**Kick-off memo: baby rocker with reclining back**

Parents want one low chair in which a child can play, be fed and doze, from six months up to 18 kg. We need a rocker with a cushion, a pillow and a five-point harness, for use indoors. Plan for 30,000 a year.

**Use**
- It rocks at least 10° each way and comes back by its own weight.
- It can also be made to stand still, with less than 2° of rocking left in all and no loose part to lose.
- The back has three or more positions over at least 25°. An adult sets it before the child is seated.
- The cushioned seat is no more than 300 mm above the floor.
- The soft parts and harness come off for washing.
- It must not slide on or mark a smooth floor.

**Size and mass**
- Standing level, it fits in 750 x 550 mm in every back position.
- It weighs no more than 5.5 kg, so that one adult can carry it from room to room.

**Loads and safety**
- Someone will sit on it who shouldn't: the seat carries 80 kg (785 N) at rest without lasting damage.
- The back takes a push of 250 N, 160 mm above its hinge.
- Each harness anchorage holds 200 N, pulled one at a time, and the back stays where it was set.
- Strap openings in the seat and back must not be 5.3 to 9.5 mm wide, the range that traps a child's finger.

**Fixed interface**
- The harness uses our standard 25 mm webbing and bought fittings to suit.

**Delivery and cost**
- It ships knocked down. The buyer puts it together without needing a special tool.
- Works cost, packed, is to stay under 25 euros. Tooling is counted over three years.

Processes and suppliers are open. Please come back with a layout, the reasons for it, and a plain list of what is met and what is not.

The designer's answer:

**1. The loads that size it**

Three cases matter.
- *An adult on the seat:* 785 N. If the rear pair of seat joints takes it all, each carries 392 N.
- *A push on the back:* 250 N x 160 mm = 40 N m about the hinge.
- *A child pulling forward on one shoulder strap:* 200 N at 262 mm above the hinge = 52 N m, off centre. This turns out to be the worst case for the recline parts.

**2. Two hollow sides with cross members between them**

Each side is a closed loop of rail, posts and runner. Seat, backrest and two stop bars span the 364 mm between them. The chair comes apart into flat pieces.

- *Welded steel tube* loses. Two loops of 25 x 1.2 mm tube, about 1.66 m each, weigh 3.3 m x 0.70 kg/m = 2.3 kg before there is a seat. They also need bending, welding and coating.
- *Injection moulding* loses on tooling. The seat covers about 0.1 m². At a typical 30 MPa in the cavity that takes 3 MN of clamping; blowing at 0.6 MPa takes 60 kN.

The cost aim therefore settles on blow-moulded HDPE, coloured in the resin, with a nominal 2.5 mm wall.

**3. A flat arc, so that reclining does not tip the child**

The runner has a radius of 1,180 mm. With the centre of gravity about 250 mm up, it hangs 930 mm below the arc's centre, so the chair rolls back. A 700 mm radius also fits the footprint. But if reclining moves the weight 65 mm rearward, the chair then settles at atan(65/450) = 8°, against 4° here.

Two TPE pads under each runner, 284 mm long, reach to 13.9° either side of level. They are 2 mm thick and snap in with barbed pegs, since HDPE takes glue badly.

**4. Recline by a prop, not by a toothed hinge**

A toothed hinge of 20 mm radius would turn 40 N m into 2,000 N on its teeth. Instead, two links of 137.5 mm run from the backrest down to a prop bar that lies in notches of the sides. Their lever about the hinge is 142 mm at the least, so the same push gives 282 N, or 141 N a link.

Three pairs of notches set the back at 63°, 49° and 31°. The child's weight presses the bar into them.

The harness pulls the other way: 200 x 262 / 160 = 327 N in the middle notch, of which the nearer link takes up to 214 N.
- The middle notch hooks 9 mm over the bar.
- The top and lowest notches have no such hook. Their mouths are 20.6 mm wide for a 22 mm bar, which snaps in.

**5. Standing still: chock the runners, don't lift them**

Feet that held the runners off the floor would take chair and child, 222 N, off the grip pads. Instead, a stop bar 195 mm either side of mid-length swings its ears down and outward, to 44° past plumb. There they meet lugs on the sides, and the floor's push holds them against the lugs. To let the ears past plumb, that end of the chair is raised about 7 mm. Once down, they end about 1 mm above the floor, so the pads still carry the chair.

Sponge washers, 4 mm squeezed to 3, hold the bars by friction when they are folded.

**6. One joint, fourteen times**

Every cross member ends in hollow studs with a coarse 19 x 5 mm thread formed by the blow mould. One kind of PP cap nut fits all fourteen, and a coin turns it. That removes metal screws, inserts and tools from the cost.

Shear goes through a 20 mm journal, not the thread. At a seat stud, 392 N x 8 mm / 537 mm³ = 5.8 MPa, against a yield of about 24.

The seat's studs are 256 mm apart, and seat and side may shrink unlike by 2.4 mm either way. So the rear stud locates in a round bore and the front one lies in a 20.8 x 24 mm slot.

**7. Double-skinned seat and back**

The seat is 26 mm thick and the backrest 32. Deep grooves across their undersides weld the two skins together and act as webs. The seat turns down at the front into a rail, round which the cushion is tied.

The links sit outside the sides, so the backrest has 24 mm bosses that reach over the rails: 214 N x 35.5 mm / 824 mm³ = 9 MPa at the root. Once latches hold the bar in the top notch too, about 240 N there makes it 10 MPa.

**8. Strap slots that pass a plate but no finger gets stuck in**

Each strap ends in a 50 x 26 mm plate behind its panel. The slot's throat is 10.3 mm: wider than the trapping range, and by estimate just enough for the plate to go through end first with its strap folded on it (about 9.5 mm). The plate then overlaps the throat by (26 - 10.3) / 2 = 7.8 mm a side.

**Making**
- *Sides, seat, backrest, links, prop bar, stop bars:* blow-moulded HDPE, with draft, rounded corners and no undercut along the pull. The sides are then drilled for the pads' pegs.
- *Cap nuts:* injection-moulded PP. Four slides form separate thread teeth, so no unscrewing core is needed.
- *Pads:* injection-moulded TPE, parted through the pegs.
- *Washers:* die-cut sponge.
- *Five cushion pads and pillow:* moulded polyurethane foam between sewn cloth panels, with a 10 mm seam allowance.
- *Straps and tie:* hot-cut webbing and hook-and-loop tape. The crotch strap's pad is die-cut from quilted cloth.
- *Bought:* buckle with tongues, four sliders, two ladder locks, five anchor plates.

**Assembly**
1. The factory pushes the pads into the runners, puts the washers on the stop bars, and sews cushion, pillow and harness.
2. Lay one side down. Set stop bars, seat, backrest and prop bar into it.
3. Put on the other side and ten cap nuts.
4. Add the links with the last four nuts.
5. Lay on the cushion, tie it to the front rail and pass the anchor plates through their slots.
6. Try every back position, both stop bars and the buckle.

**Check against the brief**
- *Rocking, 10° each way:* met about level, 14°. Reclined with a child, just missed by the sum in section 3: a rest angle of 4° leaves 13.9 - 4 = 9.9° rearward. The pads must reach farther along the runners, and the real shift of weight has to be measured.
- *Standing still, under 2°:* met as drawn, about 0.5° in all and under 1° with the pivots' play, with no loose part. The give under a child's weight is to be tested.
- *Back positions:* met, three over 32°.
- *Seat height:* met, about 270 mm.
- *Footprint:* met. It is 654 x 473 mm in the middle position, and about 665 mm long fully reclined.
- *Mass:* met, about 4.7 kg.
- *80 kg on the seat:* to be tested. The sections have margin, but I expect single corners to come near yield. Any that stay bent need a larger radius or more wall before release.
- *250 N on the back:* to be tested; the sums above are low.
- *200 N at each anchorage:* missed. In the top and lowest notches the snap should let go at roughly 110 to 125 N at the shoulder slots, or at about 60 N with 0.5 mm of moulding scatter, and the back then comes forward, from the lowest notch until the bar meets the lip above it. That is the price of a bar that a hand can free. In the middle notch the back comes forward about 3.5° before the hook holds it. With a child strapped in, none of this can stay: before release, each side needs a latch, opened by hand, that holds the bar down in all three notches. The model in the program below doesn't have these latches yet. Three things have to be worked out. One is their shape, as the notches lie up to 90 mm apart and only 2 mm is free between a side and its link or the backrest. Another is their hold on a 2.5 mm blown wall: in the top notch the harness pulls with 200 x 262 / 142 = 369 N, of which the nearer side takes about 240 N. The last is how an adult sees that both are shut. The bought plates have little margin and need a pull test.
- *Strap openings:* met, 10.3 mm as drawn and 9.8 with 0.5 mm of moulding scatter, against 9.5.
- *25 mm webbing:* met; the slots are 28 mm long, and the bought fittings are made for it.
- *Six months to 18 kg:* not shown. The shoulder slots have a single height, which has to be checked against the smallest and the largest child; if it can't serve both, the back needs more slots, the head pad needs buttonholes to match, and the shoulder straps can't stay tacked to that pad.
- *Washing:* not shown yet. Cushion and harness come off together, but the plates clear their slots by only 0.8 mm, on an estimated fold. Try it on the first mouldings, and widen the throat if they jam.
- *Floor grip and marks:* to be tested.
- *Assembly without a special tool:* met, a coin. It also ships knocked down, as the steps above show.
- *Cost:* not costed, so the 25 euros stay open. Blown pieces, moulded threads and a single cap nut serve it, but material, sewing, packing and the moulds, spread over 90,000 chairs, have to be priced.

**Other weak spots**
- The skin will be thinnest in the deep grooves, perhaps well under 1 mm; measure it on the first mouldings, and if it is, widen the grooves or thicken the parison there.
- Friction alone keeps the stop bars folded. If the sponge takes a set, they drop and hinder the rocking; measure its hold after long squeezing, and add a catch if it fades.
- The gap round the seat's front cap nut is 1.1 mm wider at each end than round the others.

design.py (build123d, millimetres) builds the pieces and their assembly, and ends with product, the parts list, where each made piece names the folder of its shop programs. Its other words: bodies: what moves as one, the first standing still; joins: how the copies of a body hold; joints: a tree, each at 0 in the pose drawn; after: joints that move first; holds_by: the pair that keeps a setting, or hand, or load; lifted: off the floor for this move; stops: copies that meet at the end of a range; rocks: how it rocks; order: each copy with the way it comes from, and how far; show: about six seconds of the product at work; comes_out: pulls right out; along: threaded on before the wire is fixed; prop: only held or worked on; slings: cloth or cord fast to two bodies; in_place: wound, tied or threaded where it sits; carries: the load of its use; yearly: how many are made in a year; spec: the ratings, loads, sizes and flows of such a product. Part 1 of 2:

FILE: design.py
"""Child's rocking lounger: blow-moulded frame, quilted cushion, pillow and five-point harness.
The child faces +x. Places in the side view are (x, z)."""
import math
from functools import cache

from build123d import *


# Blown pieces
WALL = 2.5
DRAFT, EDGE_R, MOUTH_R, ROOT_R = 1.5, 4, 3, 0.3
INSIDE_R, EASE = 1.4, 0.8  # inside, the skin rounds a corner to this at least, and spreads a step over this share of its wall
NECK_D = 8  # outside of the neck round the blow hole

# Each cross member ends in threaded studs, blown like a bottle's neck, which take cap nuts
JOURNAL_D, JOURNAL_L, PLAY, JOURNAL_ROOT_R, LEAD_IN = 20, 20, 0.8, 1.5, 2
THREAD_D, ROOT_D, PITCH, TURNS = 19, 16, 5, 2  # a coarse buttress thread
RIDGE_Z, RIDGE_W, CREST_W, FLANK = 2, 2.4, 1.4, 0.25  # it starts so far from the journal; the loaded flank rises so far
NUT_D, NUT_H, HEAD_H, COUNTERBORE, NUT_PLAY = 25, 18.5, 4, 19, 1.2
STUD_L = NUT_H - HEAD_H
BORE_L = STUD_L + 0.15  # a nut goes home on the stud's tip, with room for the trimmed blow neck
COIN_R, COIN_T, CROSS_W, CROSS_DEPTH = 21, 1.7, 3.6, 2.6
TEETH, TOOTH_W, GAP_H, THREAD_PLAY = 8, 10, 2.7, 0.6  # two turns in four rows, formed through the skirt instead of on an unscrewing core
CLAMP_GAP, END_FLOAT = 1, 1  # a stud ends short of a nut that clamps, and holds a pivot's nut off

# Side rockers
INNER_Y, SIDE_T = 182, 28
OUTER_Y = INNER_Y + SIDE_T
PAD_T, PAD_W, PAD_L, PAD_ANGLE = 2, 11, 284, 7  # anti-slip pads, beside the runner's pinch weld
PEG_D, BARB_D, PEGS, PEG_PITCH = 6, 8.6, 6, 54
RUNNER_R, RAIL_Z, RAIL_R = 1180, 217, 1900
ROCK_CENTRE = (0, RUNNER_R + PAD_T)
TOE_X, TOE_Z, TOE_R, KNEE_R = 327, 62, 18, 45
REAR_RAKE, FRONT_RAKE, REAR_POST, FRONT_POST = 16, 20, 52, 55
SILL_Z, SILL_R, LINTEL_Z, LINTEL_R = 51, 1350, 171, 2300
NOTCHES = [(-212, 214), (-264, 206), (-278, 153)]
NOTCH_W, NOTCH_LEANS, LIP_R = 23, (5, 20, 15), 24
NOTCH_BARB = 0.7  # each lip of the top and the lowest notch snaps over the bar by so much, and holds it when the harness pulls the backrest forward
HOOK = 9  # pulled along the links, the bar goes so far under the middle notch's front lip
GROOVE_W, GROOVE_DEPTH = 12, 7
FRONT_GROOVE = [(283, 104), (299, 62), (250, 52)]
REAR_GROOVE = [(-278, 118), (-298, 60), (-250, 49)]
LUG_FACE, LUG_BACK = (17, 24), [(230, 35.5), (226.5, 43), (218.5, 42)]  # centres of a stop lug's corners: two along the ear that bears on it, and the others
LUG_OUT, LUG_R, LUG_ROOT_R = 15, 5, 1
BACK_PIVOT, SEAT_STUD, APRON_STUD, STOP_PIVOT = (-58, 194), (17, 194), (268, 142), (195, 40.5)
SCATTER = 2.4  # seat and side shrink unlike by so much either way between the seat's studs: the rear one locates, the front one lies in a slot
STUD_SLOT = 2 * (SCATTER - PLAY)  # so much longer than wide
NUT_SLOT = 2 * SCATTER - PLAY - NUT_PLAY - THREAD_PLAY  # its counterbore is so much longer than wide, for the nut to follow

# Seat
SEAT_T, SEAT_RISE, SEAT_TAIL, SEAT_BEND_R = 26, 3, 57, 34
APRON_DROP, WINDOW_W, WINDOW_X = 33, 290, 247
NECKING, NECKING_W = (3, 1), 40  # the front rail is so much lower and thinner each side, for the cushion's tie
RIB_XS, RIB_L, RIB_W, RIB_R, TACK = (30, 90, 150), 310, 28, 3.7, 3  # tack-offs that weld the two skins
SLOT_L, SLOT_W, SLOT_TAPER = 28, 8.5, 15  # for 25 mm webbing: a funnel whose rounded throat passes an anchor with its folded strap, and traps no finger

# Backrest, links and prop bar
BACK_T, BACK_L, BACK_BOW, BACK_ANGLE, BACK_Y = 32, 308, 11, 49, INNER_Y - 2
HORN_W, HORN_H = 34, 26
BOSS_X, BOSS_D, BOSS_ROOT_R = 160, 24, 3
BACK_RIB_XS = (100, 200)
LINK_Y, LINK_T, LINK_FOOT_R, LINK_HEAD_R = OUTER_Y + 2, 24, 18, 21
RECESS_L, RECESS_W, RECESS_DEPTH = 80, 18, 7
PROP_D, PROP_NECK_D, SEAM_H = 25, 22, 0.3

# Stop bars
STOP_T, STOP_REACH, EAR_REACH, EAR_W, EAR_FLANK = 22, 24, 47, 44, 14
MID_EAR_W, STOP_GROOVE_X, DIMPLE, DIMPLE_D = 54, 11, (32, 156), 14
STOP_DROOP, STOP_DOWN = 10, 46  # the ears' slope: folded inward along the runners, and swung outward past centre to the floor
STOP_GAP, HUB_D, WASHER_D, WASHER_T = 3, 30, 32, 4  # a sponge washer is squeezed between each hub and its side

CLOTH, ALLOWANCE, FOLD = 0.8, 10, 1.1  # the seam allowance is turned in all round; height of the fold
# Length, width, how far its sides, its upper and its lower end are drawn in, rise of the face and of the lining; no creases
QUILTS = {"head": (142, 394, 9, 23, 0, 24, 24),
          "back": (134, 398, 4, 0, 0, 33, 8.5),
          "hip": (131, 390, 29, 0, 0, 32, 32),
          "seat": (150, 390, 2, 0, 0, 27, 27),
          "leg": (138, 392, 18, 0, 0, 33, 15),
          "pillow": (154, 322, 8, 11, 12, 33, 33)}
HIP_SEAM, PILLOW_CENTRE = (-79, 246), (-128, 415)
SLOPES = {"head": 72, "back": 47, "hip": 6, "seat": -6, "leg": 24, "pillow": 62}  # falling toward the front
BUTTONHOLE, BUTTONHOLE_SKEW, BUTTONHOLE_W, BINDING = (0, 70), 17, 3, 6  # in the head pad, for the shoulder straps

# Harness
WEB_W, WEB_T, TIGHT_R = 25, 1.2, 1.8
SLIDER_L, SLIDER_W, SLIDER_T, BAR_W, BAR_T = 23, 33, 3.8, 4, 3  # for 25 mm webbing
ANCHOR_L, ANCHOR_W = 26, 50  # passes a slot only end first and on edge
BUCKLE_CENTRE, BUCKLE_SLOPE, BUCKLE_R, BUTTON_R, BUTTON_TRAVEL = (23, 272.5), 6, 25, 22, 1.5
WAIST_EYE, WAIST_SKEW, SHOULDER_EYE, SHOULDER_SKEW, CROTCH_EYE_X = (2, -36), 15, (-24, -22), 23, 30
CROTCH_PAD_W, CROTCH_PAD_T, TIE_W, PILLOW_STRAP_Y = 68, 3, 30, 91


def toward(point, length, angle):
    return point[0] + length * math.cos(math.radians(angle)), point[1] + length * math.sin(math.radians(angle))


def in_side_view(point, slope=0, y=0):
    """A frame at a place of the side view, whose x falls toward the front by slope."""
    return Location((point[0], y, point[1]), (0, slope, 0))


BACK = in_side_view(BACK_PIVOT, BACK_ANGLE)  # the backrest runs along its -x
SEAT = in_side_view(SEAT_STUD, -SEAT_RISE)
APRON = in_side_view(APRON_STUD, 90 - FRONT_RAKE)
BOSS = toward(toward(BACK_PIVOT, BOSS_X, 180 - BACK_ANGLE), BACK_BOW, 270 - BACK_ANGLE)
PROP = NOTCHES[1]
LINK_L = math.dist(PROP, BOSS)
LINK_ANGLE = math.degrees(math.atan2(BOSS[1] - PROP[1], BOSS[0] - PROP[0]))
SIDE_FLOOR, LINK_FLOOR = OUTER_Y - COUNTERBORE, LINK_Y + LINK_T - COUNTERBORE  # floors of the counterbores

# Each blown piece has a body(t): its outside moved in by t. The piece is body(0) less body(WALL).


def slab(outline, thickness, t):
    """An outline drafted both ways from the parting plane, with round edges."""
    with BuildPart() as p:
        with BuildSketch():
            add(outline)
            offset(amount=-t)
        extrude(amount=thickness / 2 - t, both=True, taper=DRAFT)
        flats = p.faces().filter_by(Plane.XY)
        fillet(flats.edges(), EDGE_R - t)
    return p.part


def recess(outline, depth, t, taper=10, floor_r=2.5):
    """The steel that forms a recess below z = 0; it stands 5 proud."""
    with BuildPart() as p:
        with BuildSketch(Plane.XY.offset(5)):
            add(outline)
            offset(amount=(5 * math.sin(math.radians(taper)) + t) / math.cos(math.radians(taper)))
        extrude(amount=-(5 + depth + t), taper=taper)
        fillet(p.faces().sort_by(Axis.Z)[0].edges(), floor_r + t)
    return p.part


def obround(length, width):
    with BuildSketch() as s:
        SlotOverall(length, width) if length > width else Circle(width / 2)
    return s.sketch


def drawn_out(profile, length):
    """A profile in the XZ plane, turned about z, and drawn out along y by length."""
    with BuildPart() as p:
        if length:
            revolve(Location((0, length / 2, 0)) * profile, Axis((0, length / 2, 0), (0, 0, 1)), 180)
            extrude(profile, length / 2, both=True)
            add(p.part, rotation=(0, 0, 180))
        else:
            revolve(profile, Axis.Z)
    return p.part


def nut_seat(thickness, t, nut_slot=0, stud_slot=0):
    """The steel for a nut's counterbore in the upper face of a slab, and for the journal's bore through it; slots run along y."""
    slope, top, floor = math.tan(math.radians(1)), thickness / 2 + 5, thickness / 2 - COUNTERBORE - t
    wide, narrow, mouth = (NUT_D + NUT_PLAY) / 2 + t, (JOURNAL_D + PLAY) / 2 + t, t - thickness / 2
    with BuildSketch(Plane.XZ) as counterbore:
        Polygon((0, top), (wide + (top - floor) * slope, top), (wide, floor), (0, floor), align=None)
        if t:
            chamfer(counterbore.vertices().sort_by_distance((wide, floor))[0], (thickness - COUNTERBORE) / 4)
    with BuildSketch(Plane.XZ) as bore:
        lead_in, foot = LEAD_IN / 2 * (t == 0), narrow + (floor - mouth) * slope
        Polygon((0, top), (narrow, top), (narrow, floor), (foot, mouth + 2 * lead_in - t), (foot + lead_in + 0.2, mouth - t - 0.4), (0, mouth - t - 0.4), align=None)
    with BuildPart() as p:
        add([drawn_out(counterbore.sketch, nut_slot), drawn_out(bore.sketch, stud_slot)])
    return p.part


def strap_slot(t):
    """The steel for a slot in a panel whose back is at z = 0."""
    with BuildPart() as p:
        for z in (-4, 40):
            with BuildSketch(Plane.XY.offset(z)):
                RectangleRounded(SLOT_W + 2 * (z * math.tan(math.radians(SLOT_TAPER)) + t), SLOT_L + 2 * (z * math.tan(math.radians(DRAFT)) + t), 1.2 + t)
        loft(ruled=True)
    return p.part


def ends(x, y, z):
    """The frames at both ends of a cross member, right one first; their z points outward."""
    return [Location((x, -y, z), (90, 0, 0)), Location((x, y, z), (-90, 0, 0))]


def stud(t):
    """Along z; z = 0 is the face of a nut that is screwed home."""
    with BuildPart() as p:
        with BuildSketch(Plane.XZ):
            journal, core, step = JOURNAL_D / 2 - t, ROOT_D / 2 - t, -0.2
            Polygon((0, -JOURNAL_L), (journal, -JOURNAL_L), (journal, step), (core, step), (core, STUD_L - t), (0, STUD_L - t), align=None)
            if t:
                with Locations((ROOT_D / 2, step)):
                    Circle(t, mode=Mode.SUBTRACT)
        revolve(axis=Axis.Z)
        if not t:
            with BuildLine() as helix:
                Helix(PITCH, PITCH, ROOT_D / 2)
            with BuildSketch(Plane.XZ):
                foot, crest = ROOT_D / 2 - 0.2, THREAD_D / 2
                Polygon((foot, 0), (crest, FLANK), (crest, FLANK + CREST_W), (foot, RIDGE_W), align=None)
            turn = sweep(path=helix.line, is_frenet=True, mode=Mode.PRIVATE)
            for k in range(TURNS):
                add(Location((0, 0, RIDGE_Z + k * PITCH)) * turn)
    return p.part


def flare(d, r, t):
    """The rounded root of a round bar that rises from a face at z = 0."""
    with BuildPart() as p:
        with BuildSketch(Plane.XZ):
            with Locations((0, -7)):
                Rectangle(d / 2 + r - 0.65 * t, 7 + r - 0.1, align=Align.MIN)
            with Locations((d / 2 + r, r - 0.1)):
                Circle(r + t, mode=Mode.SUBTRACT)
        revolve(axis=Axis.Z)
    return p.part


def blow_neck(tip, t, length=8):
    """The stub of the blow neck, which ends at tip and points to -x."""
    with BuildPart() as p:
        with BuildSketch(Plane(tip)):
            Rectangle(length, NECK_D / 2 + ROOT_R, align=Align.MIN)
            with Locations((0, NECK_D / 2 + ROOT_R)):
                Circle(ROOT_R + t, mode=Mode.SUBTRACT)
        revolve(axis=Axis(tip, (1, 0, 0)))
    return p.part


def blown(body, open_stud=None):
    """The hollow piece; the stud that it is blown through stays open."""
    with BuildPart() as p:
        add(body(0))
        add(body(WALL), mode=Mode.SUBTRACT)
        if open_stud:
            with Locations(open_stud * Location((0, 0, STUD_L))):
                Cylinder(ROOT_D / 2 - WALL, 2 * WALL, mode=Mode.SUBTRACT)
    return p.part


def post_x(toe_x, z):
    """Where a post's edge, which passes toe_x at the toe's height, is at height z."""
    rake = FRONT_RAKE if toe_x > 0 else -REAR_RAKE
    return toe_x - (z - TOE_Z) * math.tan(math.radians(rake)), z


@cache
def side_outline():
    with BuildSketch() as window:
        rear, front = REAR_POST - TOE_X, TOE_X - FRONT_POST
        Polygon(post_x(rear, 0), post_x(front, 0), post_x(front, 250), post_x(rear, 250), align=None)
        with Locations((0, SILL_Z + SILL_R)):
            Circle(SILL_R, mode=Mode.INTERSECT)
        with Locations((0, LINTEL_Z + LINTEL_R)):
            Circle(LINTEL_R, mode=Mode.SUBTRACT)
        corners = window.vertices().sort_by(Axis.X)
        for corner, r in zip(corners, (22, 3, 3, 12)):
            fillet(window.vertices().sort_by_distance(corner)[0], r)
    with BuildSketch() as s:
        Polygon(post_x(-TOE_X, 0), post_x(TOE_X, 0), post_x(TOE_X, 250), (PROP[0], 250), PROP, post_x(-TOE_X, PROP[1] - 20), align=None)
        with Locations(ROCK_CENTRE):
            Circle(RUNNER_R, mode=Mode.INTERSECT)
        with Locations((0, RAIL_Z + RAIL_R)):
            Circle(RAIL_R, mode=Mode.SUBTRACT)
        fillet(s.vertices().sort_by(Axis.Y)[:2], TOE_R)
        fillet(s.vertices().sort_by_distance(post_x(TOE_X, RAIL_Z))[0], KNEE_R)
        roots = [toward(n, (NOTCH_W - PROP_NECK_D) / 2, LINK_ANGLE) for n in NOTCHES]
        for k in (2, 1, 0):
            if k == 1:
                with Locations(roots[k]):
                    Circle(LIP_R)  # the rear lip of the middle notch, which also stops the bar rising from the lowest
                SlotCenterPoint(toward(roots[k], HOOK / 2, LINK_ANGLE), roots[k], NOTCH_W, mode=Mode.SUBTRACT)
            else:
                with Locations(roots[k]):
                    Circle(NOTCH_W / 2, mode=Mode.SUBTRACT)
            SlotCenterPoint(toward(roots[k], 24, 90 + NOTCH_LEANS[k]), roots[k], NOTCH_W if k == 1 else PROP_NECK_D - 2 * NOTCH_BARB, mode=Mode.SUBTRACT)
        for amount in (-5, 10, -5):  # rounds the lips and the corner under them
            offset(amount=amount)
        add(window.sketch, mode=Mode.SUBTRACT)
    return s.sketch


def groove_outline(points):
    with BuildSketch() as s:
        with BuildLine():
            FilletPolyline(points, radius=12)
            offset(amount=GROOVE_W / 2)
        make_face()
    return s.sketch


@cache
def side_body(t):
    """The right side, lying flat with its outer face up."""
    inside = Plane.XY.offset(-SIDE_T / 2)
    with BuildPart() as p:
        add(slab(side_outline(), SIDE_T, t))
        grooves = [recess(groove_outline(points), GROOVE_DEPTH, t) for points in (FRONT_GROOVE, REAR_GROOVE)]
        add([inside * groove.mirror(Plane.XY) for groove in grooves], mode=Mode.SUBTRACT)
        fillet(p.edges(Select.NEW), EDGE_R - t)
        with BuildSketch(inside.offset(t)):
            Polygon(*LUG, align=None)
            offset(amount=LUG_R - t)
            mirror(about=Plane.YZ)
        extrude(amount=LUG_OUT, dir=(0, 0, -1), taper=DRAFT)
        fillet(p.faces().sort_by(Axis.Z)[:2].edges(), EDGE_R - t)
        lug_roots = p.faces().filter_by(Plane.XY).sort_by(SortBy.AREA)[-2:].sort_by(Axis.Z)[0].inner_wires().sort_by(SortBy.LENGTH)[:2]
        fillet(lug_roots.edges(), LUG_ROOT_R + t)
        with Locations(BACK_PIVOT, SEAT_STUD, *STOP_PIVOTS):
            add(nut_seat(SIDE_T, t), mode=Mode.SUBTRACT)
        with Locations(Location(APRON_STUD, SLOT_ANGLE - 90)):
            add(nut_seat(SIDE_T, t, NUT_SLOT, STUD_SLOT), mode=Mode.SUBTRACT)
        add(blow_neck(side_tip(), t))
    return p.part


def side_tip():
    outline = side_outline()
    x = outline.bounding_box().min.X
    return x, outline.closest_points((x - 1000, TOE_Z, 0))[0].Y, 0


STOP_PIVOTS = [(-STOP_PIVOT[0], STOP_PIVOT[1]), STOP_PIVOT]
SIDE_BORES = [BACK_PIVOT, SEAT_STUD, APRON_STUD, *STOP_PIVOTS]
SLOT_ANGLE = math.degrees(math.atan2(APRON_STUD[1] - SEAT_STUD[1], APRON_STUD[0] - SEAT_STUD[0]))  # in line with the seat's two studs
LUG = [toward(toward(STOP_PIVOT, along, -STOP_DOWN), STOP_T / 2 + LUG_R, 90 - STOP_DOWN) for along in LUG_FACE] + LUG_BACK
PAD_PLACES = [Location(ROCK_CENTRE, a) * Location((0, -RUNNER_R, -PAD_W / 2)) for a in (-PAD_ANGLE, PAD_ANGLE)]  # in the side's frame
PAD_PEGS = [Location((x, x ** 2 / (2 * RUNNER_R), 0), (-90, 0, 0)) for x in (PEG_PITCH * (k - (PEGS - 1) / 2) for k in range(PEGS))]
PEG_HOLES = [place * peg for place in PAD_PLACES for peg in PAD_PEGS]


@cache
def make_right_side():
    with BuildPart() as p:
        add(blown(side_body))
        with Locations(PEG_HOLES):
            Cylinder(PEG_D / 2, 8, mode=Mode.SUBTRACT)
    return p.part


def make_left_side():
    return make_right_side().mirror(Plane.XY)


def barbed_peg():
    """It passes along +z through a blown wall, whose outside is at z = 0."""
    with BuildPart() as p:
        with BuildSketch(Plane.XZ):
            Polygon((0, -1), (PEG_D / 2, -1), (PEG_D / 2, WALL), (BARB_D / 2, WALL), (BARB_D / 2, WALL + 1.5), (2, WALL + 6), (0, WALL + 6), align=None)
        revolve(axis=Axis.Z)
    return p.part


def make_pad():
    with BuildPart() as p:
        with BuildSketch(Plane.XZ):
            RectangleRounded(PAD_L, PAD_W, 5)
        extrude(amount=20, both=True)
        with Locations((0, RUNNER_R)):
            Cylinder(RUNNER_R + PAD_T, 30, mode=Mode.INTERSECT)
            Cylinder(RUNNER_R, 30, mode=Mode.SUBTRACT)
        with Locations(PAD_PEGS):
            add(barbed_peg())
    return p.part


def make_washer():
    with BuildPart() as p:
        with BuildSketch():
            Circle(WASHER_D / 2)
            Circle(JOURNAL_D / 2, mode=Mode.SUBTRACT)
        extrude(amount=WASHER_T)
    return p.part


TOOTH_TURN = 45  # of a nut's first tooth from the start of its stud's thread


def across_thread(tooth, rise, height, taper=0):
    """A bar that runs outward through the nut's skirt, rise above a tooth's loaded face, and slants with the thread."""
    z = RIDGE_Z + PITCH * (TOOTH_TURN + 90 * tooth) / 360 + rise - 0.05
    foot, head = (TOOTH_W / 2 + 0.1,) * 2 if taper else (TOOTH_W / 2 - 0.35, TOOTH_W / 2)  # a gap draws outward, a row along the axis
    slant = PITCH * math.asin(TOOTH_W / (ROOT_D + THREAD_PLAY)) / (2 * math.pi)
    with BuildPart() as p:
        with BuildSketch(Plane.YZ.offset(5)):
            Polygon((-foot, z - slant), (foot, z + slant), (head, z + slant + height), (-head, z - slant + height), align=None)
        extrude(amount=NUT_D, taper=-taper)
    return p.part.rotate(Axis.Z, 90 * tooth)


@cache
def make_cap_nut():
    """The origin is the middle of the face that bears in the counterbore."""
    with BuildPart() as coin:
        with BuildSketch(Plane.XZ):
            edge = [(CROSS_W / 2, 0), (CROSS_W / 2, COIN_R - CROSS_DEPTH), (COIN_T / 2, COIN_R)]
            Polygon(*edge, *[(-x, r) for x, r in edge[::-1]], align=None)
        revolve(axis=Axis.X)
    with BuildPart() as rows:
        add([across_thread(k, GAP_H - PITCH, NUT_H) for k in range(4)])
        Cylinder(NUT_D / 2 - 1, BORE_L, align=(Align.CENTER, Align.CENTER, Align.MIN), mode=Mode.INTERSECT)
        Cone((ROOT_D + THREAD_PLAY) / 2 + 0.3, (ROOT_D + THREAD_PLAY) / 2 - 0.05, 2 * BORE_L, mode=Mode.SUBTRACT)
    with BuildPart() as p:
        with BuildSketch(Plane.XZ) as s:
            r, bore = NUT_D / 2, (THREAD_D + THREAD_PLAY) / 2
            Polygon((0, NUT_H), (r - 0.07, NUT_H), (r, STUD_L), (r, 0), (bore + 0.15, 0), (bore, BORE_L), (0, BORE_L), align=None)
            fillet(s.vertices().sort_by_distance((r, NUT_H))[0], 0.8)
        revolve(axis=Axis.Z)
        add(rows.part)
        add([across_thread(k, 0, GAP_H, taper=1) for k in range(TEETH)], mode=Mode.SUBTRACT)
        for turn, depth in ((0, CROSS_DEPTH), (90, CROSS_DEPTH - 0.2)):  # two coin slots that cross
            with Locations(Location((0, 0, NUT_H - depth + COIN_R), (0, 0, turn))):
                add(coin.part, mode=Mode.SUBTRACT)
    return p.part

@cache
def link_body(t):
    with BuildSketch() as outline:
        lean = math.degrees(math.asin((LINK_HEAD_R - LINK_FOOT_R) / LINK_L))
        foot, head = [[toward(centre, r, way * (90 + lean)) for way in (1, -1)] for centre, r in (((0, 0), LINK_FOOT_R), ((LINK_L, 0), LINK_HEAD_R))]
        with BuildLine():
            ThreePointArc(foot[0], (-LINK_FOOT_R, 0), foot[1])
            Line(foot[1], head[1])
            ThreePointArc(head[1], (LINK_L + LINK_HEAD_R, 0), head[0])
            Line(head[0], foot[0])
        make_face()
    with BuildPart() as p:
        add(slab(outline.sketch, LINK_T, t))
        with Locations((LINK_L / 2, 0, LINK_T / 2)):
            add(recess(obround(RECESS_L, RECESS_W), RECESS_DEPTH, t, floor_r=4), mode=Mode.SUBTRACT)
        fillet(p.edges(Select.NEW), MOUTH_R - t)
        with Locations((0, 0), (LINK_L, 0)):
            add(nut_seat(LINK_T, t), mode=Mode.SUBTRACT)
        with Locations(Location((LINK_L, 0), 180)):
            add(blow_neck((-LINK_HEAD_R, 0, 0), t, 4))
    return p.part


def make_link():
    return blown(link_body)


PROP_STUDS = ends(0, LINK_FLOOR, 0)

@cache
def prop_bar_body(t):
    with BuildPart() as p:
        with BuildSketch():  # thicker between the sides than in their notches
            half = [(PROP_D / 2 - t, INNER_Y - 5), (PROP_NECK_D / 2 - t, INNER_Y), (PROP_NECK_D / 2 - t, OUTER_Y), (JOURNAL_D / 2 - t, LINK_Y), (0, LINK_Y)]
            Polygon(*half, *[(r, -y) for r, y in half[::-1]], align=None)
        revolve(axis=Axis.Y)
        if not t:
            Box(PROP_D + 2 * SEAM_H, 2 * (INNER_Y - 6), 2 * SEAM_H)  # the mould's seam
        add([end * stud(t) for end in PROP_STUDS])
    return p.part


def make_prop_bar():
    return blown(prop_bar_body, PROP_STUDS[1])


STOP_STUDS = ends(0, SIDE_FLOOR, 0)


@cache
def stop_bar_body(t):
    """The ears point along +x."""
    hub = INNER_Y - STOP_GAP
    half = [(-STOP_T / 2, hub - 0.3), (EAR_REACH, hub - 0.3), (EAR_REACH, INNER_Y - EAR_W), (STOP_REACH, INNER_Y - EAR_W - EAR_FLANK),
            (STOP_REACH, MID_EAR_W / 2 + EAR_FLANK), (EAR_REACH, MID_EAR_W / 2)]
    with BuildSketch() as outline:
        Polygon(*[(x, -y) for x, y in half], *half[::-1], align=None)
        fillet(outline.vertices().filter_by(lambda v: v.X > 0), 9)
    with BuildPart() as p:
        with BuildSketch(mode=Mode.PRIVATE) as rounded:
            add(outline.sketch)
            fillet(rounded.vertices().group_by(Axis.X)[0], 4.5)
        add(slab(rounded.sketch, STOP_T, t))
        for face in (Location((0, 0, STOP_T / 2)), Location((0, 0, -STOP_T / 2), (180, 0, 0))):
            with Locations(face * Location((STOP_GROOVE_X, 0), 90)):
                add(recess(obround(2 * INNER_Y - 42, GROOVE_W), 6, t), mode=Mode.SUBTRACT)
            fillet(p.edges(Select.NEW), MOUTH_R - t)
            with Locations(face), Locations(DIMPLE, (DIMPLE[0], -DIMPLE[1])):
                add(recess(obround(0, DIMPLE_D), 6, t), mode=Mode.SUBTRACT)
            fillet(p.edges(Select.NEW), MOUTH_R - t)
        if t:  # the rim of each hub is pinched solid
            with BuildSketch(*ends(0, hub - t - 0.3, 0)):
                RectangleRounded(STOP_T - t, STOP_T - t, MOUTH_R)
            extrude(amount=-EASE * t, taper=33)
            with Locations(ends(0, hub - t - 0.4, 0)):
                Cone(JOURNAL_D / 2 - 0.4, JOURNAL_D / 2 - t - 0.1, EASE * t, align=(Align.CENTER, Align.CENTER, Align.MIN))
        else:
            with Locations(ends(0, hub - WALL, 0)):
                Cylinder(HUB_D / 2, 2 * WALL)
        add([end * stud(t) for end in STOP_STUDS])
    return p.part


def make_stop_bar():
    return blown(stop_bar_body, STOP_STUDS[1])


SEAT_STUDS = [end for x, z in (SEAT_STUD, APRON_STUD) for end in ends(x, SIDE_FLOOR - CLAMP_GAP, z)]
SEAT_KNEE = Axis(SEAT.position, SEAT.x_axis.direction).intersect(Axis(APRON.position, APRON.x_axis.direction))


def at(frame, x, y=0, z=0):
    return (frame * Location((x, y, z))).position


def side_view(point):
    return point.X, point.Z


def rail_necking(t):
    """The steel that narrows the middle of the front rail."""
    floor = NECKING_W / 2 + t / 4
    with BuildPart() as p:
        Box(APRON_DROP + 12, 2 * floor + 18, SEAT_T + 12)
        for y, way in ((-floor - 10, 1), (-floor, -1), (floor, -1), (floor + 10, 1)):
            with BuildSketch(Plane.XZ.offset(y)):
                RectangleRounded(APRON_DROP + 2 * (way * NECKING[0] - t), SEAT_T + 2 * (way * NECKING[1] - t), EDGE_R + 1 - t)
        loft(ruled=True, mode=Mode.SUBTRACT)
    return APRON * Location((APRON_DROP / 2, 0)) * p.part


@cache
def seat_body(t):
    """In the product's frame."""
    tail, end = side_view(at(SEAT, t - SEAT_TAIL)), side_view(at(APRON, APRON_DROP - t))
    with BuildPart() as p:
        with BuildSketch(Plane.XZ) as s:
            with BuildLine():
                FilletPolyline(tail, side_view(SEAT_KNEE), end, radius=SEAT_BEND_R)
            trace(line_width=SEAT_T - 2 * t)
            fillet(s.vertices().sort_by_distance(tail)[:2] + s.vertices().sort_by_distance(end)[:2], EDGE_R + 1 - t)
        extrude(amount=INNER_Y - t, both=True)
        fillet(p.faces().filter_by(Plane.XZ).edges(), EDGE_R - t)
        with BuildSketch(Plane.XZ) as window:  # its head is upright, to draw from the upper half
            sill = [at(APRON, t, 0, z) for z in (-60, 60)]
            foot = sill[0] + (sill[1] - sill[0]) * ((WINDOW_X - t - sill[0].X) / (sill[1].X - sill[0].X))
            Polygon(side_view(foot), side_view(sill[1]), (sill[1].X, 260), (foot.X - 4, 260), align=None)
        cutter = extrude(amount=WINDOW_W / 2 + t, both=True, mode=Mode.PRIVATE)
        add(cutter.fillet(5 + t, cutter.faces().filter_by(Plane.XZ).edges().filter_by(lambda e: e.center().Z < 250 and e.center().X < sill[1].X - 1)), mode=Mode.SUBTRACT)
        fillet(p.edges(Select.NEW), EDGE_R - t)
        add(rail_necking(t), mode=Mode.SUBTRACT)
        with Locations(SEAT), Locations([Location((x - SEAT_STUD[0], 0, -SEAT_T / 2), (180, 0, 90)) for x in RIB_XS]):
            add(recess(obround(RIB_L, RIB_W), SEAT_T - TACK, t, taper=18, floor_r=1), mode=Mode.SUBTRACT)
        fillet(p.edges(Select.NEW), RIB_R - t)
        with Locations(SEAT_SLOTS):
            add(strap_slot(t), mode=Mode.SUBTRACT)
        fillet(p.edges(Select.NEW), max(MOUTH_R - t, INSIDE_R))
        add([end * stud(t) for end in SEAT_STUDS])
        with Locations(SEAT_STUDS), Locations((0, 0, INNER_Y - SIDE_FLOOR + CLAMP_GAP)):
            add(flare(JOURNAL_D, JOURNAL_ROOT_R, t))
    return p.part


def make_seat():
    return blown(seat_body, SEAT_STUDS[1])


BACK_STUDS = ends(0, SIDE_FLOOR + END_FLOAT, 0) + ends(-BOSS_X, LINK_FLOOR + END_FLOAT, -BACK_BOW)


@cache
def backrest_body(t):
    """The pivot is the y axis; the backrest runs along -x and faces +z."""
    with BuildPart() as p:
        with BuildSketch(Plane.XZ):
            with BuildLine(mode=Mode.PRIVATE) as bow:
                ThreePointArc((0, 0), (-BOSS_X, -BACK_BOW), (-BACK_L, 0))
            SlotArc(bow.line.edge(), BACK_T - 2 * t)
        extrude(amount=BACK_Y - t, both=True)
        fillet(p.faces().filter_by(Plane.XZ).edges(), EDGE_R - t)
        with BuildSketch():  # the top edge dips between two horns
            with Locations((HORN_H - BACK_L - BACK_T / 2 - 50, 0)):
                RectangleRounded(100 + 2 * t, 2 * (BACK_Y - HORN_W + t), 12 + t)
        extrude(amount=40, both=True, mode=Mode.SUBTRACT)
        fillet(p.edges(Select.NEW), EDGE_R - t)
        with Locations([on_bow(x) * Location((0, 0, -BACK_T / 2), (180, 0, 90)) for x in BACK_RIB_XS]):
            add(recess(obround(RIB_L, RIB_W + 2), BACK_T - TACK, t, taper=15, floor_r=1), mode=Mode.SUBTRACT)
        fillet(p.edges(Select.NEW), RIB_R - t)
        with Locations(BACK_SLOTS):
            add(strap_slot(t), mode=Mode.SUBTRACT)
        fillet(p.edges(Select.NEW), max(MOUTH_R - t, INSIDE_R))
        with BuildSketch(Plane.XZ, mode=Mode.PRIVATE) as boss:
            r, shoulder = BOSS_D / 2 - t, LINK_Y - END_FLOAT / 2 - BACK_Y - t
            Polygon((0, 0), (r, 0), (r, shoulder), (JOURNAL_D / 2 - t - 0.1, shoulder + EASE * t), (0, shoulder + EASE * t), align=None)
        with Locations(ends(-BOSS_X, BACK_Y, -BACK_BOW)):
            add(revolve(boss.sketch, Axis.Z, mode=Mode.PRIVATE))
            add(flare(BOSS_D, BOSS_ROOT_R, t))
        add([end * stud(t) for end in BACK_STUDS])
        with Locations(ends(0, BACK_Y, 0)):
            add(flare(JOURNAL_D, JOURNAL_ROOT_R, t))
    return p.part


def on_bow(x):
    """The frame of the backrest's middle surface at x from the pivot."""
    k = BACK_BOW / (BOSS_X * (BACK_L - BOSS_X))
    return in_side_view((-x, -k * x * (BACK_L - x)), math.degrees(k * (2 * x - BACK_L)))


def make_backrest():
    return blown(backrest_body, BACK_STUDS[3])


# Cushion


@cache
def dome(quilt, rise, t):
    """One side of a pad above its seam, which lies in the XY plane: the cloth's outside moved in by t."""
    length, width, waist, upper_dip, lower_dip = QUILTS[quilt][:5]
    skirt = (rise - t) / 8  # the surface starts under the seam, which rounds its corners
    high = (rise - 0.9 * t + skirt) / (14 / 16 * 62 / 64)  # of the inner poles, for that rise in the middle
    spread = 1 + rise / 1400  # brings the seam out to the pad's length
    a, b = 1 - rise / 150, 1 - rise / 2200  # the poles next to the seam give it its slope

    def pole(u, v):
        dip = (upper_dip if u < 0 else lower_dip) * (abs(v) < b)
        inset, sink = (0.7 * t, 0.3 * t) if abs(u) >= a and abs(v) >= b else (t, 0.1 * t)  # the corners are shallow
        return (u * ((length / 2 + CLOTH - dip) * spread - inset), v * (width / 2 + 2 - inset - waist * (abs(u) < 1)),
                high * (max(abs(u), abs(v)) < 1) - skirt - sink)

    skin = Face.make_bezier_surface([[pole(u, v) for v in (-1, -b, -0.9, 0, 0.9, b, 1)] for u in (-1, -a, 0, a, 1)])
    with BuildPart() as p:
        Box(2 * length, 2 * width, 2 * rise, align=(Align.CENTER, Align.CENTER, Align.MIN))
        add(Solid.extrude(skin, (0, 0, -2 * rise)), mode=Mode.INTERSECT)
        if quilt == "head":
            with BuildSketch(), Locations(BUTTONHOLES):
                SlotOverall(WEB_W + 4 + 2 * t, BUTTONHOLE_W + 2 * t, rotation=90)
            extrude(amount=rise + 2, taper=-SLOT_TAPER, mode=Mode.SUBTRACT)
    return p.part


FACE, LINING = 5, 6  # columns of QUILTS
BUTTONHOLES = [Location((BUTTONHOLE[0], -way * BUTTONHOLE[1]), -way * BUTTONHOLE_SKEW) for way in (1, -1)]


def opening(quilt, less=0):
    """What the turned-in allowances leave open in the plane of a pad's seam."""
    length, width, waist, upper_dip, lower_dip = QUILTS[quilt][:5]
    with BuildSketch() as s:
        with Locations(((upper_dip - lower_dip) / 2, 0)):
            RectangleRounded(length - upper_dip - lower_dip - 2 * ALLOWANCE, width - 2 * (waist + ALLOWANCE), ALLOWANCE)
        if quilt == "head":
            with Locations(BUTTONHOLES):
                SlotOverall(WEB_W + 4 + 2 * BINDING, BUTTONHOLE_W + 2 * BINDING, rotation=90, mode=Mode.SUBTRACT)
        offset(amount=-less)
    return s.sketch


@cache
def inside_panel(quilt, side, depth=1):
    """What a panel wraps: the pad's side above the allowance, and the opening, to depth under the seam."""
    with BuildPart() as p:
        add(dome(quilt, QUILTS[quilt][side], CLOTH))
        split(bisect_by=Plane.XY.offset(FOLD))
        extrude(p.faces().sort_by(Axis.Z)[0], FOLD - CLOTH)
        extrude(Location((0, 0, CLOTH)) * opening(quilt), depth + CLOTH, dir=(0, 0, -1), taper=45)
    return p.part


@cache
def make_panel(quilt, side=FACE):
    length, width = QUILTS[quilt][:2]
    fold = section(dome(quilt, QUILTS[quilt][side], CLOTH), Plane.XY.offset(FOLD)).face().outer_wire()
    blunt = scale(Face(fold), (1 + 1 / length, 1 + 1 / width, 1), about=(0, 0, 0))  # the fold along the seam, half a millimetre out
    with BuildPart() as p:
        add(dome(quilt, QUILTS[quilt][side], 0))
        extrude(blunt, 50, both=True, mode=Mode.INTERSECT)
        add(inside_panel(quilt, side), mode=Mode.SUBTRACT)
    return p.part


@cache
def make_foam(quilt):
    with BuildPart() as p:
        add(dome(quilt, QUILTS[quilt][FACE], CLOTH))
        add(dome(quilt, QUILTS[quilt][LINING], CLOTH), rotation=(180, 0, 0))
        extrude(opening(quilt, FOLD), 40, both=True, taper=DRAFT, mode=Mode.INTERSECT)
    return p.part


def quilt_places():
    """The pads follow each other from the hip seam, up the back and along the seat; also the seam past each."""
    places, seams = {"pillow": in_side_view(PILLOW_CENTRE, SLOPES["pillow"])}, {}
    for way, chain in ((-1, ("back", "head")), (1, ("hip", "seat", "leg"))):
        seam = HIP_SEAM
        for name in chain:
            length = way * QUILTS[name][0]
            places[name] = in_side_view(toward(seam, length / 2, -SLOPES[name]), SLOPES[name])
            seams[name] = seam = toward(seam, length, -SLOPES[name])
    return places, seams


QUILT_AT, SEAM_PAST = quilt_places()
OVER = Rotation(180, 0, 0)

# Harness. The frames are those of the right side; x runs along the strap, away from the buckle.

BUCKLE = in_side_view(BUCKLE_CENTRE, BUCKLE_SLOPE)
WAIST_FRAME, SHOULDER_FRAME = Location(WAIST_EYE, -90 - WAIST_SKEW), Location(SHOULDER_EYE, 180 + SHOULDER_SKEW)
WAIST, SHOULDER = BUCKLE * WAIST_FRAME, BUCKLE * SHOULDER_FRAME
WAIST_SLIDER = WAIST * Location((48, 0, 0))
END_FITTING = WAIST * in_side_view((148, -35), 90)
WAIST_SLOT, CROTCH_SLOT_X = (-30.5, 146.4), 186  # in the seat, from its rear studs
SHOULDER_SLOT, SHOULDER_SLOT_SKEW = (262, 66.5), 11  # in the backrest, from its pivot
SEAT_SLOTS = [SEAT * Location((0, 0, -SEAT_T / 2)) * slot for slot in (
    Location((CROTCH_SLOT_X, 0)), *[Location((WAIST_SLOT[0], way * WAIST_SLOT[1]), way * (90 + WAIST_SKEW)) for way in (-1, 1)])]
BACK_REAR = at(on_bow(SHOULDER_SLOT[0]), 0, 0, -BACK_T / 2)
BACK_SLOTS = [Location((BACK_REAR.X, way * SHOULDER_SLOT[1], BACK_REAR.Z), way * SHOULDER_SLOT_SKEW) for way in (-1, 1)]

# A strap's way is a list of corners (x, z, radius), here in the frame of a slider
WRAP_X, WRAP_Z = (BAR_W + WEB_T) / 2 + 0.1, (BAR_T + WEB_T) / 2 + 0.1
LAYER, LAP = WEB_T + 0.4, 1.5 * WEB_W  # a loaded end is laid back on its strap so far, and bar-tacked
UPPER = -(SLIDER_T + WEB_T) / 2 - 0.1  # the three layers that pass under a slider
TAIL, LOWER = UPPER - LAYER, UPPER - 2 * LAYER
WRAP = [(-WRAP_X, WRAP_Z, TIGHT_R), (WRAP_X, WRAP_Z, TIGHT_R)]  # over the middle bar
SEWN_TO_BAR = [(-WRAP_X - LAP, TAIL, 0), (-WRAP_X, TAIL, TIGHT_R), *WRAP, (WRAP_X, LOWER, TIGHT_R)]
HUMP = [(-7, UPPER, TIGHT_R), (0, 8, 4.4), (7, UPPER, TIGHT_R)]
LAP_X = LAYER - WRAP_X
ANCHORED = [*WRAP, (WRAP_X, -2.8, TIGHT_R), (LAP_X, -4.5, TIGHT_R)]  # round an anchor's bar and back to the strap
BEHIND = in_side_view(((LAP_X - WRAP_X) / 2, -SLIDER_T / 2), 180)  # an anchor lies flat behind its slot
CROTCH_ANCHOR = SEAT_SLOTS[0] * BEHIND
WAIST_ANCHOR = WAIST * in_side_view((114, -101)) * BEHIND
SHOULDER_ANCHOR = BACK * on_bow(SHOULDER_SLOT[0]) * Location((0, -SHOULDER_SLOT[1], -BACK_T / 2), -SHOULDER_SLOT_SKEW) * BEHIND


def way(frame, *corners, y=0):
    return [(at(frame, x, y, z), r, *width) for x, z, r, *width in corners]


def draped(corners, across, width, thickness):
    """Lays a strap round its corners. Gives its sections (one at each end, a row through each bend), and for each bend
    (where it starts along the flat strap, its length, angle, radius, slant of its line, width)."""
    def section(point, line, normal, w):
        half, up = line * (w / 2), normal * (thickness / 2)
        return Wire.make_polygon([point - half - up, point + half - up, point + half + up, point - half + up])

    point, heading = corners[0][0], (corners[1][0] - corners[0][0]).normalized()
    normal, length, w = heading.cross(across), 0, width
    rows, bends = [[section(point, across, normal, w)]], []
    for (corner, r, *own), (target, *_) in zip(corners[1:], corners[2:]):
        onward, w = (target - corner).normalized(), own[0] if own else width
        line = normal.cross(onward - heading).normalized()
        line /= line.dot(normal.cross(heading))  # the bend's line, as long as the strap is wide
        axis, slant = line.normalized(), line.dot(heading)
        angle = math.atan2(onward.dot(normal), onward.dot(axis.cross(normal)))
        run = (corner - point).dot(heading) - r * math.tan(abs(angle) / 2) * line.length
        spoke = normal * math.copysign(r, -angle)
        centre, row = point + heading * run - spoke, []
        for k in range(7):
            turn = (Axis((0, 0, 0), axis), -math.degrees(angle) * k / 6)
            point = centre + spoke.rotate(*turn) + axis * (r * abs(angle) * slant * k / 6)
            row.append(section(point, line, normal.rotate(*turn), w))
        rows.append(row)
        bends.append((length + run, r * abs(angle) * line.length, math.degrees(angle), r, slant, w))
        heading, normal, length = onward, normal.rotate(*turn), length + run + bends[-1][1]
    run = (corners[-1][0] - point).dot(heading)
    return [*rows, [section(point + heading * run, normal.cross(heading), normal, w)]], bends, length + run


def strap(*lay):
    rows = draped(*lay)[0]
    flats = [Solid.make_loft([a[-1], b[0]], ruled=True) for a, b in zip(rows, rows[1:])]
    with BuildPart() as p:
        add(flats + [Solid.make_loft(row) for row in rows[1:-1]])
    return p.part


def mirrored(corners, across, *section):
    return [(Vector(p.X, -p.Y, p.Z), *rest) for p, *rest in corners], Vector(-across.X, across.Y, -across.Z), *section


Y, LEVEL = Vector(0, 1, 0), Location()
EYE_Z = (SLIDER_T + WEB_T) / 2 + 0.1


def folded(frame, corner, angle):
    """The frame of a strap that has been folded about a line across the chair."""
    return Location(corner, (0, angle, 0)) * Location((0, 0, 0), frame.orientation)


def meeting(frame, z, plane):
    """Where a strap that runs along a frame at height z meets a plane."""
    return Axis(at(frame, 0, 0, z), frame.x_axis.direction).intersect(plane)


# The shoulder strap climbs the back pad, turns inward under the pillow, and passes the head pad and the backrest at shoulder height
CLIMB = 46
CREASE = at(SHOULDER, 56, 0, -EYE_Z)
SHOULDER_SLIDER = folded(SHOULDER, CREASE, CLIMB - BUCKLE_SLOPE) * Location((80, 0, -LOWER))
UPPER_CREASE = meeting(SHOULDER, EYE_Z, Plane(SHOULDER_SLIDER).offset(UPPER))
UPPER_RUN = folded(SHOULDER_SLIDER, UPPER_CREASE, 0)
SHOULDER_SLACK = [(-142, -93, 346), (-158, -88.7, 362)]  # a loop under the pillow
HEAD_SLOT = QUILT_AT["head"] * BUTTONHOLES[0]

RAIL_TOP, RAIL_FOOT, RAIL_FACE = NECKING[0] - 0.7, APRON_DROP - NECKING[0] + 0.7, SEAT_T / 2 - NECKING[1] + 0.7  # the tie's way round the front rail

STRAPS = {  # corners, the way across at the first, width, thickness
    "waist": (way(WAIST_SLIDER, *SEWN_TO_BAR)
              + way(WAIST, (-WRAP_X, LOWER, TIGHT_R), *WRAP, (WRAP_X, UPPER, TIGHT_R))
              + way(WAIST_SLIDER, *HUMP) + way(WAIST, (92, UPPER, 80), (148 + UPPER, -15, 12)) + way(END_FITTING, *HUMP, (24, UPPER, 5))
              + way(WAIST_ANCHOR, (-WRAP_X, -39.5, 5), *ANCHORED, (LAP_X, -41, 5), (-14, -43.2, 0)), WAIST.y_axis.direction, WEB_W, WEB_T),
    "right shoulder": (way(SHOULDER_SLIDER, *SEWN_TO_BAR) + [(CREASE, 36)]
                       + way(SHOULDER, (0.6, -EYE_Z, TIGHT_R), (0.6, EYE_Z, TIGHT_R), (7, EYE_Z, 4), (22, 11, 14), (40, EYE_Z, 12)) + [(UPPER_CREASE, 22)]
                       + way(SHOULDER_SLIDER, *HUMP, (46, UPPER, 6), y=at(SHOULDER_SLIDER.inverse() * UPPER_RUN, 0).Y)
                       + [(Vector(corner), 4) for corner in SHOULDER_SLACK] + way(HEAD_SLOT, (0, 29, 5))
                       + way(SHOULDER_ANCHOR, (-WRAP_X, -46, 10), *ANCHORED, (LAP_X + 0.3, -4.5 - LAP, 0)), SHOULDER_SLIDER.y_axis.direction, WEB_W, WEB_T),
    "crotch": (way(LEVEL, (104, 265.5, 0), (80, 259.2, 20 + LAYER))
               + way(BUCKLE, (CROTCH_EYE_X + 16, -EYE_Z, 6), (CROTCH_EYE_X, -EYE_Z, TIGHT_R), (CROTCH_EYE_X, EYE_Z, TIGHT_R), (CROTCH_EYE_X + 10, EYE_Z, 8))
               + way(LEVEL, (80, 261, 20), (122, 272, 120), (176, 268, 30), (SEAM_PAST["seat"][0], 252, 4))
               + way(CROTCH_ANCHOR, (-WRAP_X, -32, 20), *ANCHORED, (LAP_X + 0.3, -4.5 - LAP, 0)), Y, WEB_W, WEB_T),
    "crotch pad": (way(LEVEL, (66, 271.3, 0), (80.3, 263.3, 17.8, 44), (121.8, 274.2, 122.2, CROTCH_PAD_W), (176.7, 270.2, 32.2, CROTCH_PAD_W), (200, 254.9, 0)),
                   Y, WEB_W + 3, CROTCH_PAD_T),
    "pillow": (way(LEVEL, (-169.9, 447, 0), (-169.3, 460, 45), (-164.5, 473.5, 2), (-190, 471, 60), (-210.8, 466, 3), (-219, 452.5, 34), (-220.4, 434, 60), (-218.4, 419, 0)), Y, WEB_W, WEB_T),
    "tie": (way(QUILT_AT["leg"], (35, -16.6, 0)) + way(APRON, (-55, 24, 3), (RAIL_FOOT, RAIL_FACE + 1, 5.7), (RAIL_FOOT, -RAIL_FACE, 5.7), (RAIL_TOP, -RAIL_FACE, 5.7), (RAIL_TOP, 15.5, 3), (-45, 21.2, 0)), Y, TIE_W, WEB_T),
}

STRAPS["left shoulder"] = mirrored(*STRAPS["right shoulder"])


@cache
def make_strap(name):
    """In the product's frame."""
    return strap(*STRAPS[name])


def slider_window():
    """What is cut out for a strap: two slots beside a middle bar."""
    with BuildPart() as p:
        with BuildSketch():
            RectangleRounded(SLIDER_L - 6, WEB_W + 2, 0.7)
        extrude(amount=6, both=True)
        with BuildSketch(Plane.XZ):
            RectangleRounded(BAR_W, BAR_T, 1.2)
        extrude(amount=WEB_W, both=True, mode=Mode.SUBTRACT)
    return p.part


def make_slider(length=SLIDER_L, width=SLIDER_W, tab=0):
    with BuildPart() as p:
        with BuildSketch(), Locations((tab / 2, 0)):
            RectangleRounded(length + tab, width, 3.5)
        extrude(amount=SLIDER_T / 2, both=True)
        fillet(p.faces().filter_by(Plane.XY).edges(), 1)
        add(slider_window(), mode=Mode.SUBTRACT)
    return p.part


BLADE = (16, 2 * BUCKLE_R + 4, 2.6)  # of a tongue, latched inside the bought buckle

def make_buckle():
    with BuildPart() as p:
        Cylinder(BUCKLE_R, 10)
        fillet(p.edges().filter_by(GeomType.CIRCLE), 1.5)
        with BuildSketch(), Locations((CROTCH_EYE_X - 4, 0)):
            RectangleRounded(20, WEB_W + 11, 3)
            with Locations((4, 0)):
                RectangleRounded(4, WEB_W + 2, 0.7, mode=Mode.SUBTRACT)
        extrude(amount=SLIDER_T / 2, both=True)
        with Locations((0, 0, 5)):
            Cylinder(BUTTON_R + 0.4, 2 * (2 + BUTTON_TRAVEL), mode=Mode.SUBTRACT)
        with Locations((0, 0, -0.6)):
            Box(BLADE[0] + 0.4, BLADE[1], BLADE[2] + 0.4, mode=Mode.SUBTRACT)
    return p.part


def make_button():
    with BuildPart() as p:
        with BuildSketch(Plane.XZ) as s:
            Polygon((0, 3), (BUTTON_R, 3), (BUTTON_R, 5.2), (13, 6), (12.5, 8), (0, 8), align=None)
            fillet(s.vertices().sort_by_distance((13, 8))[0], 1.2)
        revolve(axis=Axis.Z)
    return p.part


def make_right_tongue():
    with BuildPart() as p:
        with BuildSketch():
            with Locations(WAIST_FRAME * Location((-4, 0))):
                RectangleRounded(SLIDER_L + 8, SLIDER_W, 3.5)
            with Locations(SHOULDER_FRAME * Location((-5, 0))):
                RectangleRounded(22, SLIDER_W, 3.5)
            Circle(BUCKLE_R + 0.2, mode=Mode.SUBTRACT)
            with Locations((CROTCH_EYE_X - 4, 0)):
                Rectangle(21, WEB_W + 12, mode=Mode.SUBTRACT)
            with Locations((0, -BUCKLE_R - 41)):
                Rectangle(100, 2 * BUCKLE_R + 80, mode=Mode.INTERSECT)
        extrude(amount=SLIDER_T / 2, both=True)
        with Locations((0, -17, -0.6)):
            Box(BLADE[0], 20, BLADE[2])
        with Locations(WAIST_FRAME):
            add(slider_window(), mode=Mode.SUBTRACT)
        with BuildSketch(SHOULDER_FRAME):
            RectangleRounded(4, WEB_W + 2, 0.7)
        extrude(amount=6, both=True, mode=Mode.SUBTRACT)
    return p.part


def make_left_tongue():
    return make_right_tongue().mirror(Plane.XZ)


def on_the_left(frame):
    """The left side's counterpart of a frame of the right side."""
    x, z, p = (Vector(v.X, -v.Y, v.Z) for v in (frame.x_axis.direction, frame.z_axis.direction, frame.position))
    return Plane(p, x, z).location


def both(frame):
    return frame, on_the_left(frame)


def recline_for(place):
    """The settings of backrest and links that bring the prop bar to a place."""
    arm, reach = math.dist(BACK_PIVOT, BOSS), math.dist(BACK_PIVOT, place)
    bearing = lambda a, b: math.degrees(math.atan2(b[1] - a[1], b[0] - a[0])) % 360
    raised = bearing(BACK_PIVOT, place) - math.degrees(math.acos((arm ** 2 + reach ** 2 - LINK_L ** 2) / (2 * arm * reach)))
    recline = bearing(BACK_PIVOT, BOSS) - raised
    return {"recline": round(recline, 2), "prop": round(LINK_ANGLE - bearing(place, toward(BACK_PIVOT, arm, raised)) - recline, 2)}


# A stop bar swings down until its ears lie on the lugs' lower faces, whose draft adds half a degree, and up until they meet the lugs' tops
LUG_TOP = Vector(LUG[-1]) - STOP_PIVOT
STOP_SWING = 180 - STOP_DROOP - STOP_DOWN + 0.5
STOP_LIFT = round(180 + STOP_DROOP - math.degrees(math.asin((STOP_T / 2 + LUG_R) / LUG_TOP.length) + math.atan2(LUG_TOP.Y, LUG_TOP.X)) + 0.5, 1)

REAR_STOP, FRONT_STOP = in_side_view(STOP_PIVOTS[0], STOP_DROOP), in_side_view(STOP_PIVOTS[1], 180 - STOP_DROOP)
PROP_BAR = in_side_view(PROP, 20)
# Each cap nut's body and place: screwed home on its stud, or on the seat drawn tight against the side
HOME, TIGHT = Rotation(0, 0, TOOTH_TURN), Location((0, 0, CLAMP_GAP), TOOTH_TURN + 360 * CLAMP_GAP / PITCH)
NUTS = [("frame", end * TIGHT) for end in SEAT_STUDS] + [
    (body, frame * end * HOME) for body, frame, studs in (("back", BACK, BACK_STUDS), ("prop", PROP_BAR, PROP_STUDS), ("rear stop", REAR_STOP, STOP_STUDS),
                                                          ("front stop", FRONT_STOP, STOP_STUDS)) for end in studs]

if __name__ == "__main__":
    def upright(y):
        """The plane of the side view at y, facing -y."""
        return Plane.XZ.offset(-y).location

    def panels(name):
        return [QUILT_AT[name] * side * make_panel(name) for side in (LEVEL, OVER)]

    nut, link, stop_bar, pad, washer = make_cap_nut(), make_link(), make_stop_bar(), make_pad(), make_washer()
    slider, fitting, anchor = make_slider(), make_slider(tab=8), make_slider(ANCHOR_L, ANCHOR_W)
    side_y, link_y = INNER_Y + SIDE_T / 2, LINK_Y + LINK_T / 2
    assembly = Compound(children=[
        upright(-side_y) * make_right_side(),  # Right side-1
        upright(side_y) * make_left_side(),  # Left side-1
        *[upright(-side_y + y) * place * pad for y in (0, 2 * side_y - PAD_W) for place in PAD_PLACES],  # Anti-slip pad
        make_seat(),  # Seat-1
        BACK * make_backrest(),  # Backrest-1
        PROP_BAR * make_prop_bar(),  # Prop bar-1
        *[in_side_view(PROP, -LINK_ANGLE, side * link_y) * Rotation(-side * 90, 0, 0) * link for side in (-1, 1)],  # Link
        REAR_STOP * stop_bar,  # Stop bar-1
        FRONT_STOP * stop_bar,  # Stop bar-2
        *[end * washer for x, z in STOP_PIVOTS for end in ends(x, INNER_Y - (STOP_GAP + WASHER_T) / 2, z)],  # Friction washer
        *[place * nut for _, place in NUTS],  # Cap nut
        *panels("head"),  # Head panel
        QUILT_AT["head"] * make_foam("head"),  # Head foam-1
        QUILT_AT["back"] * make_panel("back"),  # Back panel-1
        QUILT_AT["back"] * OVER * make_panel("back", LINING),  # Back lining-1
        QUILT_AT["back"] * make_foam("back"),  # Back foam-1
        *panels("hip"),  # Hip panel
        QUILT_AT["hip"] * make_foam("hip"),  # Hip foam-1
        *panels("seat"),  # Seat panel
        QUILT_AT["seat"] * make_foam("seat"),  # Seat foam-1
        QUILT_AT["leg"] * make_panel("leg"),  # Leg panel-1
        QUILT_AT["leg"] * OVER * make_panel("leg", LINING),  # Leg lining-1
        QUILT_AT["leg"] * make_foam("leg"),  # Leg foam-1
        *panels("pillow"),  # Pillow panel
        QUILT_AT["pillow"] * make_foam("pillow"),  # Pillow foam-1
        *[Location((0, y, 0)) * make_strap("pillow") for y in (-PILLOW_STRAP_Y, PILLOW_STRAP_Y)],  # Pillow strap
        make_strap("tie"),  # Cushion tie-1
        make_strap("crotch"),  # Crotch strap-1
        make_strap("crotch pad"),  # Crotch pad-1
        *[place * WAIST.inverse() * make_strap("waist") for place in both(WAIST)],  # Waist strap
        make_strap("right shoulder"),  # Right shoulder strap-1
        make_strap("left shoulder"),  # Left shoulder strap-1
        *[place * slider for place in both(WAIST_SLIDER) + both(SHOULDER_SLIDER)],  # Slider
        *[place * anchor for place in (*both(WAIST_ANCHOR), *both(SHOULDER_ANCHOR), CROTCH_ANCHOR)],  # Anchor plate
        *[place * fitting for place in both(END_FITTING)],  # Ladder lock
        BUCKLE * make_buckle(),  # Buckle-1
        BUCKLE * make_button(),  # Buckle button-1
        BUCKLE * make_right_tongue(),  # Right tongue-1
        BUCKLE * make_left_tongue(),  # Left tongue-1
    ])

GREY, BEIGE, TAUPE = "#b9b9b9 plastic", "#e0cfb8 fabric", "#a39281 fabric"
BUCKLE_UNIT = {"bought": "five-point harness buckle for 25 mm webbing, sprung button", "material": "acetal (POM)", "finish": GREY}
